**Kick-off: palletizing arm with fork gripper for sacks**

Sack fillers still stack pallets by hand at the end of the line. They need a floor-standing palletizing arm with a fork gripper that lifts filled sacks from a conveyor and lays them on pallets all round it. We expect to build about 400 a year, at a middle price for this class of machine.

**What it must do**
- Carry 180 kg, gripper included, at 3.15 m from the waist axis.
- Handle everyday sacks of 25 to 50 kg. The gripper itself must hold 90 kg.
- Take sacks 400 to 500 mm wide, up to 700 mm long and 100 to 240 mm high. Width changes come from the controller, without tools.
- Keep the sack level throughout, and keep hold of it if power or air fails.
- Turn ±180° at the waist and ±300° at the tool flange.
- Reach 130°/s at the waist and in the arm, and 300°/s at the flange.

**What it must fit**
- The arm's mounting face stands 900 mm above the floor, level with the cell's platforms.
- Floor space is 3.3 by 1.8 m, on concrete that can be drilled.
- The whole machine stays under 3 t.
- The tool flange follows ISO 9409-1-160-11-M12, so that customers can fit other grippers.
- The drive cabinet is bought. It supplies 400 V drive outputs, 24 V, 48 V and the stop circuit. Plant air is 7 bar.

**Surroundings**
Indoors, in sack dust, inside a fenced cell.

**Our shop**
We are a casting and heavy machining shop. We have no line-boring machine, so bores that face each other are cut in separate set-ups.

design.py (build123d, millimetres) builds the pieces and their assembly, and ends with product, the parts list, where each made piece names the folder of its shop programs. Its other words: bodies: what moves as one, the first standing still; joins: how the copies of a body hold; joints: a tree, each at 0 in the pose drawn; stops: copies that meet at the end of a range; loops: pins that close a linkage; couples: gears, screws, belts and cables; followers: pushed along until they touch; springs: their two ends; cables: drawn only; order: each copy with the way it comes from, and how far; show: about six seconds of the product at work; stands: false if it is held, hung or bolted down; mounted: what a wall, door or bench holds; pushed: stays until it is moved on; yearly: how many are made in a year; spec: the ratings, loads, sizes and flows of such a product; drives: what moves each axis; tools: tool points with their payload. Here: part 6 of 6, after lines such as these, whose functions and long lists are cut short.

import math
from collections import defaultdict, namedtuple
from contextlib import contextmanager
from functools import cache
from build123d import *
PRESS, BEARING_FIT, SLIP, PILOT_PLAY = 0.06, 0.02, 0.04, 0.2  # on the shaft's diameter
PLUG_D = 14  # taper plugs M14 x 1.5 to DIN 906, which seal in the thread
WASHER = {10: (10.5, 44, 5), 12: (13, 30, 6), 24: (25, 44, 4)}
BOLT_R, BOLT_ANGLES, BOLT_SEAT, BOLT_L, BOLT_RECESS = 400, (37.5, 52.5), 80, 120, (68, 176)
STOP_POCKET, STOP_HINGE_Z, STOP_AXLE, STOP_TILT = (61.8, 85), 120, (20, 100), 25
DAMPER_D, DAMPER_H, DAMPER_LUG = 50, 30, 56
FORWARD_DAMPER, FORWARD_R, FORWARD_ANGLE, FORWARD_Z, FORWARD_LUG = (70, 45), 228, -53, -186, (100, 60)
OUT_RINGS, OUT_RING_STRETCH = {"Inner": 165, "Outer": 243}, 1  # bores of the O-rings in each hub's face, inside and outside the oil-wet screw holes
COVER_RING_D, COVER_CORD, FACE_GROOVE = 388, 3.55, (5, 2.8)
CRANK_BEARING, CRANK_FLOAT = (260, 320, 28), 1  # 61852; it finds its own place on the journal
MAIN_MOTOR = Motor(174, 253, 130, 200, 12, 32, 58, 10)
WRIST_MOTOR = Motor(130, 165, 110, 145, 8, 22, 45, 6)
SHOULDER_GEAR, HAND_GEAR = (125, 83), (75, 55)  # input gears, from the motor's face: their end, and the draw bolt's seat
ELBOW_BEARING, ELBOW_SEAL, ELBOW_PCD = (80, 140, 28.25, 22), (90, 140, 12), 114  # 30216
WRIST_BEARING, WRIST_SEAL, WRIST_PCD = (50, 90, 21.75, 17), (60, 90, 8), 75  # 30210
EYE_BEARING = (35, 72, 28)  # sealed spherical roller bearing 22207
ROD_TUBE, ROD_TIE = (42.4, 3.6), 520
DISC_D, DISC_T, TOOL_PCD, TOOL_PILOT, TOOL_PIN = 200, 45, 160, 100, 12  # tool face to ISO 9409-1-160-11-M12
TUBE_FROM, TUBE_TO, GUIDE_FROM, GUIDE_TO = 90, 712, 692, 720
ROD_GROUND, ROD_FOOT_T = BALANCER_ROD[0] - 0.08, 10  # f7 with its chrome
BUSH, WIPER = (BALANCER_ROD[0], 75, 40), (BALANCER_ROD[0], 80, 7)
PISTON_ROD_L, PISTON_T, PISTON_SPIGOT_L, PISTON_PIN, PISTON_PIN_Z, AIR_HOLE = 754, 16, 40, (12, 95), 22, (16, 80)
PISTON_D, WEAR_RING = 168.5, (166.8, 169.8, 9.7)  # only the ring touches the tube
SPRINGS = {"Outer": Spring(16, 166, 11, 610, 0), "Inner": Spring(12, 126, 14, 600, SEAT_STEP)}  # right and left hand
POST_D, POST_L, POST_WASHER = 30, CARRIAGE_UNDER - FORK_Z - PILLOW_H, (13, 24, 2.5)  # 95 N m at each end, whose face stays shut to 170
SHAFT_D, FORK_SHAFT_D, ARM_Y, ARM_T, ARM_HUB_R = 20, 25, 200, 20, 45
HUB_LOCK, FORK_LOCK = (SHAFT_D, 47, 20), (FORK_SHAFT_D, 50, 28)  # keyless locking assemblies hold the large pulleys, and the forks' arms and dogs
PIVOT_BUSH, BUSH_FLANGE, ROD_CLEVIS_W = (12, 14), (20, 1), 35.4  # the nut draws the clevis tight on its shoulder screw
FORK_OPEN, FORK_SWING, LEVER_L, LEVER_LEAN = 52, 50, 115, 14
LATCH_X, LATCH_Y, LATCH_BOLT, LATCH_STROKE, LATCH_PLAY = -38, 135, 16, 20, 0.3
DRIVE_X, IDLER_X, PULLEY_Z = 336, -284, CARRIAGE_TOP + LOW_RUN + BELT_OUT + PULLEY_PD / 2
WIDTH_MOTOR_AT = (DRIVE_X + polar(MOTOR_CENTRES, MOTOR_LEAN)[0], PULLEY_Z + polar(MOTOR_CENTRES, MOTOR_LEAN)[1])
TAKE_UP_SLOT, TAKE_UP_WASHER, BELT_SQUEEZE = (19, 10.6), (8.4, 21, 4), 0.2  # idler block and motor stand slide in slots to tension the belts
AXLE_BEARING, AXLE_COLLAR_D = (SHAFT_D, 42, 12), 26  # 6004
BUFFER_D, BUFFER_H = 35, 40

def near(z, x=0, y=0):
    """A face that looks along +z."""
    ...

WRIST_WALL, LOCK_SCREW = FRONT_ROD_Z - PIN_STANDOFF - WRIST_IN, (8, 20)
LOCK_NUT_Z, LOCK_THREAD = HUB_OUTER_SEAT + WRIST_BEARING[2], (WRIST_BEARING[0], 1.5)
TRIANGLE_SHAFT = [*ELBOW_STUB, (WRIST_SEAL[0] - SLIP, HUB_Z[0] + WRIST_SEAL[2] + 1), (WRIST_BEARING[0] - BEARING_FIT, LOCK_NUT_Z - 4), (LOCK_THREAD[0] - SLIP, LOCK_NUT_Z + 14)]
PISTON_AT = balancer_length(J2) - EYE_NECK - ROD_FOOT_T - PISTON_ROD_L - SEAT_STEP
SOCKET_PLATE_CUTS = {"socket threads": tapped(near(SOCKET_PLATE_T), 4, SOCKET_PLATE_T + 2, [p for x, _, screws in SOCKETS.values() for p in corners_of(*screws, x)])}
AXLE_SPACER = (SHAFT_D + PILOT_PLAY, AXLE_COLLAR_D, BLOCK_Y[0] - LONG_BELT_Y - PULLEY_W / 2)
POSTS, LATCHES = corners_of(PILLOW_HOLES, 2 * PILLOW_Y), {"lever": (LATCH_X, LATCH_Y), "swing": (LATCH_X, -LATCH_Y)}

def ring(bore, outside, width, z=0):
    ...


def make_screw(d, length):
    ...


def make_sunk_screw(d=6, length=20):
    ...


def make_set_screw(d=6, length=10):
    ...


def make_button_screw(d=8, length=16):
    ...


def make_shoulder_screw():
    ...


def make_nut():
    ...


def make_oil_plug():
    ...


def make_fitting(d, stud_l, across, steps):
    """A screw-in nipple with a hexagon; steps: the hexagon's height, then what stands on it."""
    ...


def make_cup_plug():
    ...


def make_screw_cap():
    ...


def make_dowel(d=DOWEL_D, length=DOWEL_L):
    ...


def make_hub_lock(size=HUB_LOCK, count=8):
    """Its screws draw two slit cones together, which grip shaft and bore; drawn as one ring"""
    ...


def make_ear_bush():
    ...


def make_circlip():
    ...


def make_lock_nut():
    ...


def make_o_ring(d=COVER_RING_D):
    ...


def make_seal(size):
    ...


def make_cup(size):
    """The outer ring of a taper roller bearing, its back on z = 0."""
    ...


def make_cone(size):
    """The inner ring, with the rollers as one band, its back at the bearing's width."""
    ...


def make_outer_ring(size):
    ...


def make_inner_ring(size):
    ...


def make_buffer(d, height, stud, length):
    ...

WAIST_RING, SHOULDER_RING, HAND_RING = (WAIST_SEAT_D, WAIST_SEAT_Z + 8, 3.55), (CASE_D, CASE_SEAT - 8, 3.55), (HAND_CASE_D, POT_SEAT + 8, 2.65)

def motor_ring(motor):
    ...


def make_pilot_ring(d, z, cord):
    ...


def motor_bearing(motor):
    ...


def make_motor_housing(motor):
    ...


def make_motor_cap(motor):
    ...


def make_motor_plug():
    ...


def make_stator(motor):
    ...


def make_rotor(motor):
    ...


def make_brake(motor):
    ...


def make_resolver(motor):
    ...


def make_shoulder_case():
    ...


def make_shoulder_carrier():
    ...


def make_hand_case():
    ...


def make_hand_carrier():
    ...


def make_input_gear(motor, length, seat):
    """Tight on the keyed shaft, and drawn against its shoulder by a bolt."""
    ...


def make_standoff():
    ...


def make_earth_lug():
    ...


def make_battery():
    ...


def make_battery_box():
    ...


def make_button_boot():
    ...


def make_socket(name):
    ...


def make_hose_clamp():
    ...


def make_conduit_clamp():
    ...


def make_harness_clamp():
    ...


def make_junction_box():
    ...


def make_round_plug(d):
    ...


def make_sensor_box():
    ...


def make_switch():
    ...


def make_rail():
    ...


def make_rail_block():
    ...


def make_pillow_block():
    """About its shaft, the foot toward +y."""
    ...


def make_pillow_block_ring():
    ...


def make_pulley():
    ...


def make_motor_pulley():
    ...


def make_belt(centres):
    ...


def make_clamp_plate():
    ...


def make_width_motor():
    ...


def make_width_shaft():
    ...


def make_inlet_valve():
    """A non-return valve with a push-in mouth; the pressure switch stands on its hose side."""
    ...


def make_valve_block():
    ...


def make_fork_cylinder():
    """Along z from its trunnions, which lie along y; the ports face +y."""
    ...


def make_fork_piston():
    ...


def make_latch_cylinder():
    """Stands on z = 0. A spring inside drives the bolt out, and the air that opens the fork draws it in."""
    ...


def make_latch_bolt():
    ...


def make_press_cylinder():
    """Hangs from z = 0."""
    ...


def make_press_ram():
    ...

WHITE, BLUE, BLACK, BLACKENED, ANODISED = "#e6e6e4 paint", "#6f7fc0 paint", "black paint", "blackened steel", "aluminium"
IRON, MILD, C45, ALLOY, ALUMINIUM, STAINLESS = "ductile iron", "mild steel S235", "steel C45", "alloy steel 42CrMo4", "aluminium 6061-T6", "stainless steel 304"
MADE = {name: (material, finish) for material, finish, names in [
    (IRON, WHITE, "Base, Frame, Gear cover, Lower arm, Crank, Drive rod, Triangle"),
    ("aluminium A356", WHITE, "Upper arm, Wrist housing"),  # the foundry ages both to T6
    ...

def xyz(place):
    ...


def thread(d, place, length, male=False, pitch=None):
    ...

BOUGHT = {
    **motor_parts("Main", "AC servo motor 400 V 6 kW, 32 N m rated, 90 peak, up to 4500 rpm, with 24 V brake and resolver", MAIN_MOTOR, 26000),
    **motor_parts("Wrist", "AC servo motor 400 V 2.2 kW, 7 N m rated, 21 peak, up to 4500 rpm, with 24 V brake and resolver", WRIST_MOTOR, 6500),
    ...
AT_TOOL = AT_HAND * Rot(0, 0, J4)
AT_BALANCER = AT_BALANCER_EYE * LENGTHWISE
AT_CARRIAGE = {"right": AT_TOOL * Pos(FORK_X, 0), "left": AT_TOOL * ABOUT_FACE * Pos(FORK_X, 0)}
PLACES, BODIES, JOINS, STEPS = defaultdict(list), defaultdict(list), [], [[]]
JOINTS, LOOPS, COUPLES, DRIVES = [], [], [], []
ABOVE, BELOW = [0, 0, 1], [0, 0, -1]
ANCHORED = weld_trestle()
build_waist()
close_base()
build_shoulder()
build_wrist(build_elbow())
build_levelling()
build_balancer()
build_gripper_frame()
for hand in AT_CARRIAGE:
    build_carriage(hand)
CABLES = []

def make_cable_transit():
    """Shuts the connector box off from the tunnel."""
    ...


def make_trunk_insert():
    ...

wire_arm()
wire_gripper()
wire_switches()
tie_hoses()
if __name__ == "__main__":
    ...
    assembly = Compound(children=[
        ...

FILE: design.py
        *[at * make_screw(24, BOLT_L) for at in PLACES["Base bolt"]],  # Base bolt
        *[at * make_stator(MAIN_MOTOR) for at in PLACES["Main motor stator"]],  # Main motor stator
        *[at * make_rotor(MAIN_MOTOR) for at in PLACES["Main motor rotor"]],  # Main motor rotor
        *[at * make_motor_housing(MAIN_MOTOR) for at in PLACES["Main motor housing"]],  # Main motor housing
        *[at * make_motor_cap(MAIN_MOTOR) for at in PLACES["Main motor cap"]],  # Main motor cap
        *[at * make_brake(MAIN_MOTOR) for at in PLACES["Main motor brake"]],  # Main motor brake
        *[at * make_resolver(MAIN_MOTOR) for at in PLACES["Main motor resolver"]],  # Main motor resolver
        *[at * make_pilot_ring(*motor_ring(MAIN_MOTOR)) for at in PLACES["Main motor O-ring"]],  # Main motor O-ring
        *[at * ring(*motor_bearing(MAIN_MOTOR)) for at in PLACES["Main motor bearing"]],  # Main motor bearing
        *[at * ring(*WASHER[10]) for at in PLACES["Pinion washer"]],  # Pinion washer
        *[at * make_oil_plug() for at in PLACES["Oil plug"]],  # Oil plug
        *[at * make_motor_plug() for at in PLACES["Motor plug"]],  # Motor plug
        *[at * make_fitting(PLUG_D, 10, 19, [8, (15, 14), (20, 34)]) for at in PLACES["Drain coupling"]],  # Drain coupling
        *[at * make_cup_plug() for at in PLACES["Cup plug"]],  # Cup plug
        *[at * make_screw_cap() for at in PLACES["Screw cap"]],  # Screw cap
        *[at * ring(*WASHER[12]) for at in PLACES["Pin washer"]],  # Pin washer
        *[at * make_set_screw(*LOCK_SCREW) for at in PLACES["Lock screw"]],  # Lock screw
        *[at * make_buffer(*FORWARD_DAMPER, 12, 20) for at in PLACES["Forward damper"]],  # Forward damper
        *[at * make_buffer(DAMPER_D, DAMPER_H, 10, 15) for at in PLACES["Damper"]],  # Damper
        *[at * make_socket("Power") for at in PLACES["Power socket"]],  # Power socket
        *[at * make_socket("Signal") for at in PLACES["Signal socket"]],  # Signal socket
        *[at * make_socket("Tool") for at in PLACES["Tool socket"]],  # Tool socket
        *[at * make_socket("Air") for at in PLACES["Air coupling"]],  # Air coupling
        *[at * make_cable_transit() for at in PLACES["Cable transit"]],  # Cable transit
        *[at * make_trunk_insert() for at in PLACES["Trunk insert"]],  # Trunk insert
        *[at * make_earth_lug() for at in PLACES["Earth lug"]],  # Earth lug
        *[at * make_standoff() for at in PLACES["Standoff"]],  # Standoff
        *[at * make_button_boot() for at in PLACES["Button boot"]],  # Button boot
        *[at * make_battery() for at in PLACES["Battery"]],  # Battery
        *[at * make_battery_box() for at in PLACES["Battery box"]],  # Battery box
        *[at * make_hose_clamp() for at in PLACES["Hose clamp"]],  # Hose clamp
        *[at * make_harness_clamp() for at in PLACES["Harness clamp"]],  # Harness clamp
        *[at * make_conduit_clamp() for at in PLACES["Conduit clamp"]],  # Conduit clamp
        *[at * ring(ROD_TUBE[0], ROD_TUBE[0] + 3, 7.6) for at in PLACES["Cable tie"]],  # Cable tie
        *[at * make_outer_ring(CRANK_BEARING) for at in PLACES["Crank bearing outer ring"]],  # Crank bearing outer ring
        *[at * make_inner_ring(CRANK_BEARING) for at in PLACES["Crank bearing inner ring"]],  # Crank bearing inner ring
        *[at * make_shoulder_case() for at in PLACES["Shoulder reducer case"]],  # Shoulder reducer case
        *[at * make_shoulder_carrier() for at in PLACES["Shoulder reducer carrier"]],  # Shoulder reducer carrier
        *[at * make_input_gear(MAIN_MOTOR, *SHOULDER_GEAR) for at in PLACES["Shoulder input gear"]],  # Shoulder input gear
        *[at * make_pilot_ring(*SHOULDER_RING) for at in PLACES["Shoulder O-ring"]],  # Shoulder O-ring
        *[at * make_o_ring() for at in PLACES["Cover O-ring"]],  # Cover O-ring
        *[at * make_o_ring(OUT_RINGS["Inner"] + COVER_CORD) for at in PLACES["Inner hub O-ring"]],  # Inner hub O-ring
        *[at * make_o_ring(OUT_RINGS["Outer"] + COVER_CORD) for at in PLACES["Outer hub O-ring"]],  # Outer hub O-ring
        *[at * make_cup(ELBOW_BEARING) for at in PLACES["Elbow bearing outer ring"]],  # Elbow bearing outer ring
        *[at * make_cone(ELBOW_BEARING) for at in PLACES["Elbow bearing inner ring"]],  # Elbow bearing inner ring
        *[at * make_seal(ELBOW_SEAL) for at in PLACES["Elbow seal"]],  # Elbow seal
        *[at * make_cup(WRIST_BEARING) for at in PLACES["Pivot bearing outer ring"]],  # Pivot bearing outer ring
        *[at * make_cone(WRIST_BEARING) for at in PLACES["Pivot bearing inner ring"]],  # Pivot bearing inner ring
        *[at * make_seal(WRIST_SEAL) for at in PLACES["Pivot seal"]],  # Pivot seal

        *[at * make_outer_ring(EYE_BEARING) for at in PLACES["Eye bearing outer ring"]],  # Eye bearing outer ring
        *[at * make_inner_ring(EYE_BEARING) for at in PLACES["Eye bearing inner ring"]],  # Eye bearing inner ring
        *[at * make_circlip() for at in PLACES["Circlip"]],  # Circlip
        *[at * make_sunk_screw() for at in PLACES["Sunk screw"]],  # Sunk screw
        *[at * make_sunk_screw(12, 40) for at in PLACES["Horn screw"]],  # Horn screw
        *[at * make_hand_case() for at in PLACES["Hand reducer case"]],  # Hand reducer case
        *[at * make_hand_carrier() for at in PLACES["Hand reducer carrier"]],  # Hand reducer carrier
        *[at * make_input_gear(WRIST_MOTOR, *HAND_GEAR) for at in PLACES["Hand input gear"]],  # Hand input gear
        *[at * make_pilot_ring(*HAND_RING) for at in PLACES["Hand O-ring"]],  # Hand O-ring
        *[at * make_stator(WRIST_MOTOR) for at in PLACES["Wrist motor stator"]],  # Wrist motor stator
        *[at * make_rotor(WRIST_MOTOR) for at in PLACES["Wrist motor rotor"]],  # Wrist motor rotor
        *[at * make_motor_housing(WRIST_MOTOR) for at in PLACES["Wrist motor housing"]],  # Wrist motor housing
        *[at * make_motor_cap(WRIST_MOTOR) for at in PLACES["Wrist motor cap"]],  # Wrist motor cap
        *[at * make_brake(WRIST_MOTOR) for at in PLACES["Wrist motor brake"]],  # Wrist motor brake
        *[at * make_resolver(WRIST_MOTOR) for at in PLACES["Wrist motor resolver"]],  # Wrist motor resolver
        *[at * make_pilot_ring(*motor_ring(WRIST_MOTOR)) for at in PLACES["Wrist motor O-ring"]],  # Wrist motor O-ring
        *[at * ring(*motor_bearing(WRIST_MOTOR)) for at in PLACES["Wrist motor bearing"]],  # Wrist motor bearing
        *[at * make_lock_nut() for at in PLACES["Lock nut"]],  # Lock nut
        *[at * ring(*BUSH) for at in PLACES["Balancer bush"]],  # Balancer bush
        *[at * ring(ROD_GROUND, *WIPER[1:]) for at in PLACES["Wiper"]],  # Wiper
        *[at * ring(*WEAR_RING) for at in PLACES["Wear ring"]],  # Wear ring
        *[at * make_fitting(6, 5.5, 7, [3, (4.5, 6.5), (6.5, 10.5)]) for at in PLACES["Grease nipple"]],  # Grease nipple
        *[at * make_fitting(6, 5.5, 10, [4, (8, 7)]) for at in PLACES["Breather"]],  # Breather
        *[at * make_dowel(*PISTON_PIN) for at in PLACES["Piston pin"]],  # Piston pin
        *[at * make_rail() for at in PLACES["Rail"]],  # Rail
        *[at * make_rail_block() for at in PLACES["Rail block"]],  # Rail block
        *[at * make_buffer(BUFFER_D, BUFFER_H, 8, 12) for at in PLACES["Buffer"]],  # Buffer
        *[at * make_valve_block() for at in PLACES["Valve block"]],  # Valve block
        *[at * make_junction_box() for at in PLACES["Junction box"]],  # Junction box
        *[at * make_inlet_valve() for at in PLACES["Inlet valve"]],  # Inlet valve
        *[at * make_sensor_box() for at in PLACES["Sensor box"]],  # Sensor box
        *[at * make_round_plug(12) for at in PLACES["M12 plug"]],  # M12 plug
        *[at * make_round_plug(23) for at in PLACES["M23 plug"]],  # M23 plug
        *[at * ring(*TAKE_UP_WASHER) for at in PLACES["Take-up washer"]],  # Take-up washer
        *[at * ring(*POST_WASHER) for at in PLACES["Post washer"]],  # Post washer
        *[at * ring(27.1, *AXLE_BEARING[1:]) for at in PLACES["Axle bearing outer ring"]],  # Axle bearing outer ring
        *[at * ring(AXLE_BEARING[0], 27, AXLE_BEARING[2]) for at in PLACES["Axle bearing inner ring"]],  # Axle bearing inner ring
        *[at * make_pulley() for at in PLACES["Pulley"]],  # Pulley
        *[at * make_motor_pulley() for at in PLACES["Motor pulley"]],  # Motor pulley
        *[at * ring(*AXLE_SPACER) for at in PLACES["Axle spacer"]],  # Axle spacer
        *[at * make_clamp_plate() for at in PLACES["Clamp plate"]],  # Clamp plate
        *[at * make_set_screw() for at in PLACES["Set screw"]],  # Set screw
        *[at * make_width_motor() for at in PLACES["Width motor"]],  # Width motor
        *[at * make_width_shaft() for at in PLACES["Width motor shaft"]],  # Width motor shaft
        *[at * make_belt(math.dist(WIDTH_MOTOR_AT, (DRIVE_X, PULLEY_Z))) for at in PLACES["Motor belt"]],  # Motor belt
        *[at * make_belt(DRIVE_X - IDLER_X) for at in PLACES["Long belt"]],  # Long belt
        *[at * make_press_cylinder() for at in PLACES["Press cylinder"]],  # Press cylinder
        *[at * make_press_ram() for at in PLACES["Press ram"]],  # Press ram
        *[at * make_button_screw() for at in PLACES["Button screw"]],  # Button screw
        *[at * make_pillow_block() for at in PLACES["Pillow block"]],  # Pillow block
        *[at * make_pillow_block_ring() for at in PLACES["Pillow block ring"]],  # Pillow block ring
        *[at * make_hub_lock() for at in PLACES["Hub lock"]],  # Hub lock
        *[at * make_hub_lock(FORK_LOCK, 6) for at in PLACES["Fork hub lock"]],  # Fork hub lock
        *[at * ring(PIVOT_BUSH[0], PIVOT_BUSH[1] + SLIP, ARM_T) for at in PLACES["Lever bush"]],  # Lever bush
        *[at * make_ear_bush() for at in PLACES["Ear bush"]],  # Ear bush
        *[at * make_switch() for at in PLACES["Fork switch"]],  # Fork switch
        *[at * make_switch() for at in PLACES["Press switch"]],  # Press switch
        *[at * make_fork_cylinder() for at in PLACES["Fork cylinder"]],  # Fork cylinder
        *[at * make_fork_piston() for at in PLACES["Fork piston"]],  # Fork piston
        *[at * make_latch_cylinder() for at in PLACES["Latch cylinder"]],  # Latch cylinder
        *[at * make_latch_bolt() for at in PLACES["Latch bolt"]],  # Latch bolt
        *[at * make_shoulder_screw() for at in PLACES["Shoulder screw"]],  # Shoulder screw
        *[at * make_nut() for at in PLACES["Nut"]],  # Nut
        *[at * make_screw(3, 8) for at in PLACES["Screw M3x8"]],  # Screw M3x8
        *[at * make_screw(4, 10) for at in PLACES["Screw M4x10"]],  # Screw M4x10
        *[at * make_screw(4, 20) for at in PLACES["Screw M4x20"]],  # Screw M4x20
        *[at * make_screw(4, 25) for at in PLACES["Screw M4x25"]],  # Screw M4x25
        *[at * make_screw(5, 12) for at in PLACES["Screw M5x12"]],  # Screw M5x12
        *[at * make_screw(5, 20) for at in PLACES["Screw M5x20"]],  # Screw M5x20
        *[at * make_screw(5, 25) for at in PLACES["Screw M5x25"]],  # Screw M5x25
        *[at * make_screw(5, 35) for at in PLACES["Screw M5x35"]],  # Screw M5x35
        *[at * make_screw(6, 8) for at in PLACES["Screw M6x8"]],  # Screw M6x8
        *[at * make_screw(6, 10) for at in PLACES["Screw M6x10"]],  # Screw M6x10
        *[at * make_screw(6, 12) for at in PLACES["Screw M6x12"]],  # Screw M6x12
        *[at * make_screw(6, 16) for at in PLACES["Screw M6x16"]],  # Screw M6x16
        *[at * make_screw(6, 25) for at in PLACES["Screw M6x25"]],  # Screw M6x25
        *[at * make_screw(6, 35) for at in PLACES["Screw M6x35"]],  # Screw M6x35
        *[at * make_screw(8, 20) for at in PLACES["Screw M8x20"]],  # Screw M8x20
        *[at * make_screw(8, 25) for at in PLACES["Screw M8x25"]],  # Screw M8x25
        *[at * make_screw(8, 30) for at in PLACES["Screw M8x30"]],  # Screw M8x30
        *[at * make_screw(8, 35) for at in PLACES["Screw M8x35"]],  # Screw M8x35
        *[at * make_screw(8, 45) for at in PLACES["Screw M8x45"]],  # Screw M8x45
        *[at * make_screw(8, 50) for at in PLACES["Screw M8x50"]],  # Screw M8x50
        *[at * make_screw(8, 80) for at in PLACES["Screw M8x80"]],  # Screw M8x80
        *[at * make_screw(10, 25) for at in PLACES["Screw M10x25"]],  # Screw M10x25
        *[at * make_screw(10, 30) for at in PLACES["Screw M10x30"]],  # Screw M10x30
        *[at * make_screw(10, 35) for at in PLACES["Screw M10x35"]],  # Screw M10x35
        *[at * make_screw(10, 45) for at in PLACES["Screw M10x45"]],  # Screw M10x45
        *[at * make_screw(12, 30) for at in PLACES["Screw M12x30"]],  # Screw M12x30
        *[at * make_screw(12, 35) for at in PLACES["Screw M12x35"]],  # Screw M12x35
        *[at * make_screw(12, 40) for at in PLACES["Screw M12x40"]],  # Screw M12x40
        *[at * make_screw(12, 55) for at in PLACES["Screw M12x55"]],  # Screw M12x55
        *[at * make_screw(16, 65) for at in PLACES["Screw M16x65"]],  # Screw M16x65
        *[at * make_screw(16, 130) for at in PLACES["Screw M16x130"]],  # Screw M16x130
        *[at * make_screw(8, 30) for at in PLACES["Painted screw M8x30"]],  # Painted screw M8x30
        *[at * make_screw(10, 30) for at in PLACES["Painted screw M10x30"]],  # Painted screw M10x30
        *[at * make_screw(12, 30) for at in PLACES["Painted screw M12x30"]],  # Painted screw M12x30
        *[at * make_screw(12, 35) for at in PLACES["Painted screw M12x35"]],  # Painted screw M12x35
        *[at * make_screw(12, 45) for at in PLACES["Painted screw M12x45"]],  # Painted screw M12x45
    ])

GRIP = {"right fork": FORK_SWING, "left fork": FORK_SWING, "right pad": 160, "left pad": 160}
LOCK = {f"{side} {end} latch": LATCH_STROKE for side in AT_CARRIAGE for end in LATCHES}
product = {
    "name": "Palletizing robot with sack gripper",
    "yearly": 400,
    "pieces": {**{name: {"folder": name.lower().replace(" ", "_"), "material": material, "finish": finish} for name, (material, finish) in MADE.items()}, **BOUGHT,
               "Triangle shaft": {"folder": "triangle_shaft", "material": ALLOY, "finish": WHITE, "threads": [thread(LOCK_THREAD[0], near(TRIANGLE_SHAFT[-1][1]), 16, True, LOCK_THREAD[1])]}},
    "bodies": dict(BODIES),
    "joins": JOINS,
    "joints": JOINTS,
    "loops": LOOPS,
    "couples": COUPLES,
    "stops": [{"joint": "stop pin", "at": way * STOP_TILT, "between": ["Stop pin-1", "Base-1"]} for way in (-1, 1)],
    "followers": [{"joint": "stop pin", "between": ["Stop pin-1", "Frame-1"], "pushed": True}],
    "springs": [{"copy": f"{name} spring-1", "from": ["balancer rod", xyz(AT_BALANCER * near(PISTON_AT))], "to": ["balancer", xyz(AT_BALANCER * near(GUIDE_FROM))]} for name in SPRINGS],
    "drives": DRIVES,
    "tools": [{"on": "Top plate-1", "at": xyz(AT_TOOL * near(-800)), "payload_kg": 90}],  # with the gripper's 110 kg that is 200 at the tool face, which the links and drives bear
    # Supplies, all from the controller's cabinet, which fuses each and whose emergency stop opens the drives' contactors and drops the brakes:
    #   400 V drive outputs, 3 x 32 A and 1 x 12 A peak: power socket, then one cable (14, 14, 14 and 10) to each motor's plug, for stator and brake
    #   protective earth: power socket, green and yellow lead, lug on the base; a core in each motor cable earths the motors and their links
    #   24 V 4 A for the brakes, through two contactors in series: power socket, brake board, back into the motor cables; a sense line reports any live coil
    #   24 V 4 A through the service key switch: power socket, the brake board's four guarded buttons
    #   24 V 0.3 A and the serial link: signal socket, measurement board; one cable (8, 8, 8 and 7) from there to each motor's plug, for the resolver
    #   7.2 V battery, 0.45 mA: measurement board, keeps the turn counters when the mains is off
    #   48 V 12 A peak and encoder: tool socket (two poles a lead), orange and green cables, plugs of the width motor and its brake
    #   24 V 1 A and fieldbus: tool socket, black conduit, junction box; from there a cable to each valve block, to the pressure switch and to each carriage's six switches
    #   air at 7 bar: coupling, blue hose, non-return valve, valve blocks, two tubes to each cylinder, and from each fork's opening port one to each latch; their springs keep the forks shut when power or air fails
    "cables": CABLES,
    "order": STEPS[0],
    "show": [
        {"move": {"shoulder": 4, "crank": 2, "width": 30}, "seconds": 0.7},
        {"move": GRIP, "seconds": 0.6},
        {"move": LOCK, "seconds": 0.2},
        {"move": {"shoulder": -50, "crank": -45}, "seconds": 1.1},
        {"move": {"waist": -90, "flange": 85}, "seconds": 1.1},
        {"move": {"shoulder": -12, "crank": -6}, "seconds": 0.9},
        {"move": dict.fromkeys(LOCK, 0), "seconds": 0.2},
        {"move": dict.fromkeys(GRIP, 0), "seconds": 0.5},
        {"move": {"shoulder": -35, "crank": -35}, "seconds": 0.7},
        {"move": {"waist": 0, "flange": 0, "width": 0}, "seconds": 1},
        {"move": {"shoulder": 0, "crank": 0}, "seconds": 0.8},
    ],
    "stands": False,
    "mounted": ANCHORED,
    "spec": {"grams": 2510000,  # the arm's 1650 kg, and an estimate of 860 for the trestle and the gripper
             "mates": [["Tool disc-1", f"PCD {TOOL_PCD}"]],
             "loads": [{"on": "Tool disc-1", "newtons": 1960, "way": BELOW, "at": xyz(AT_TOOL)}]},
}
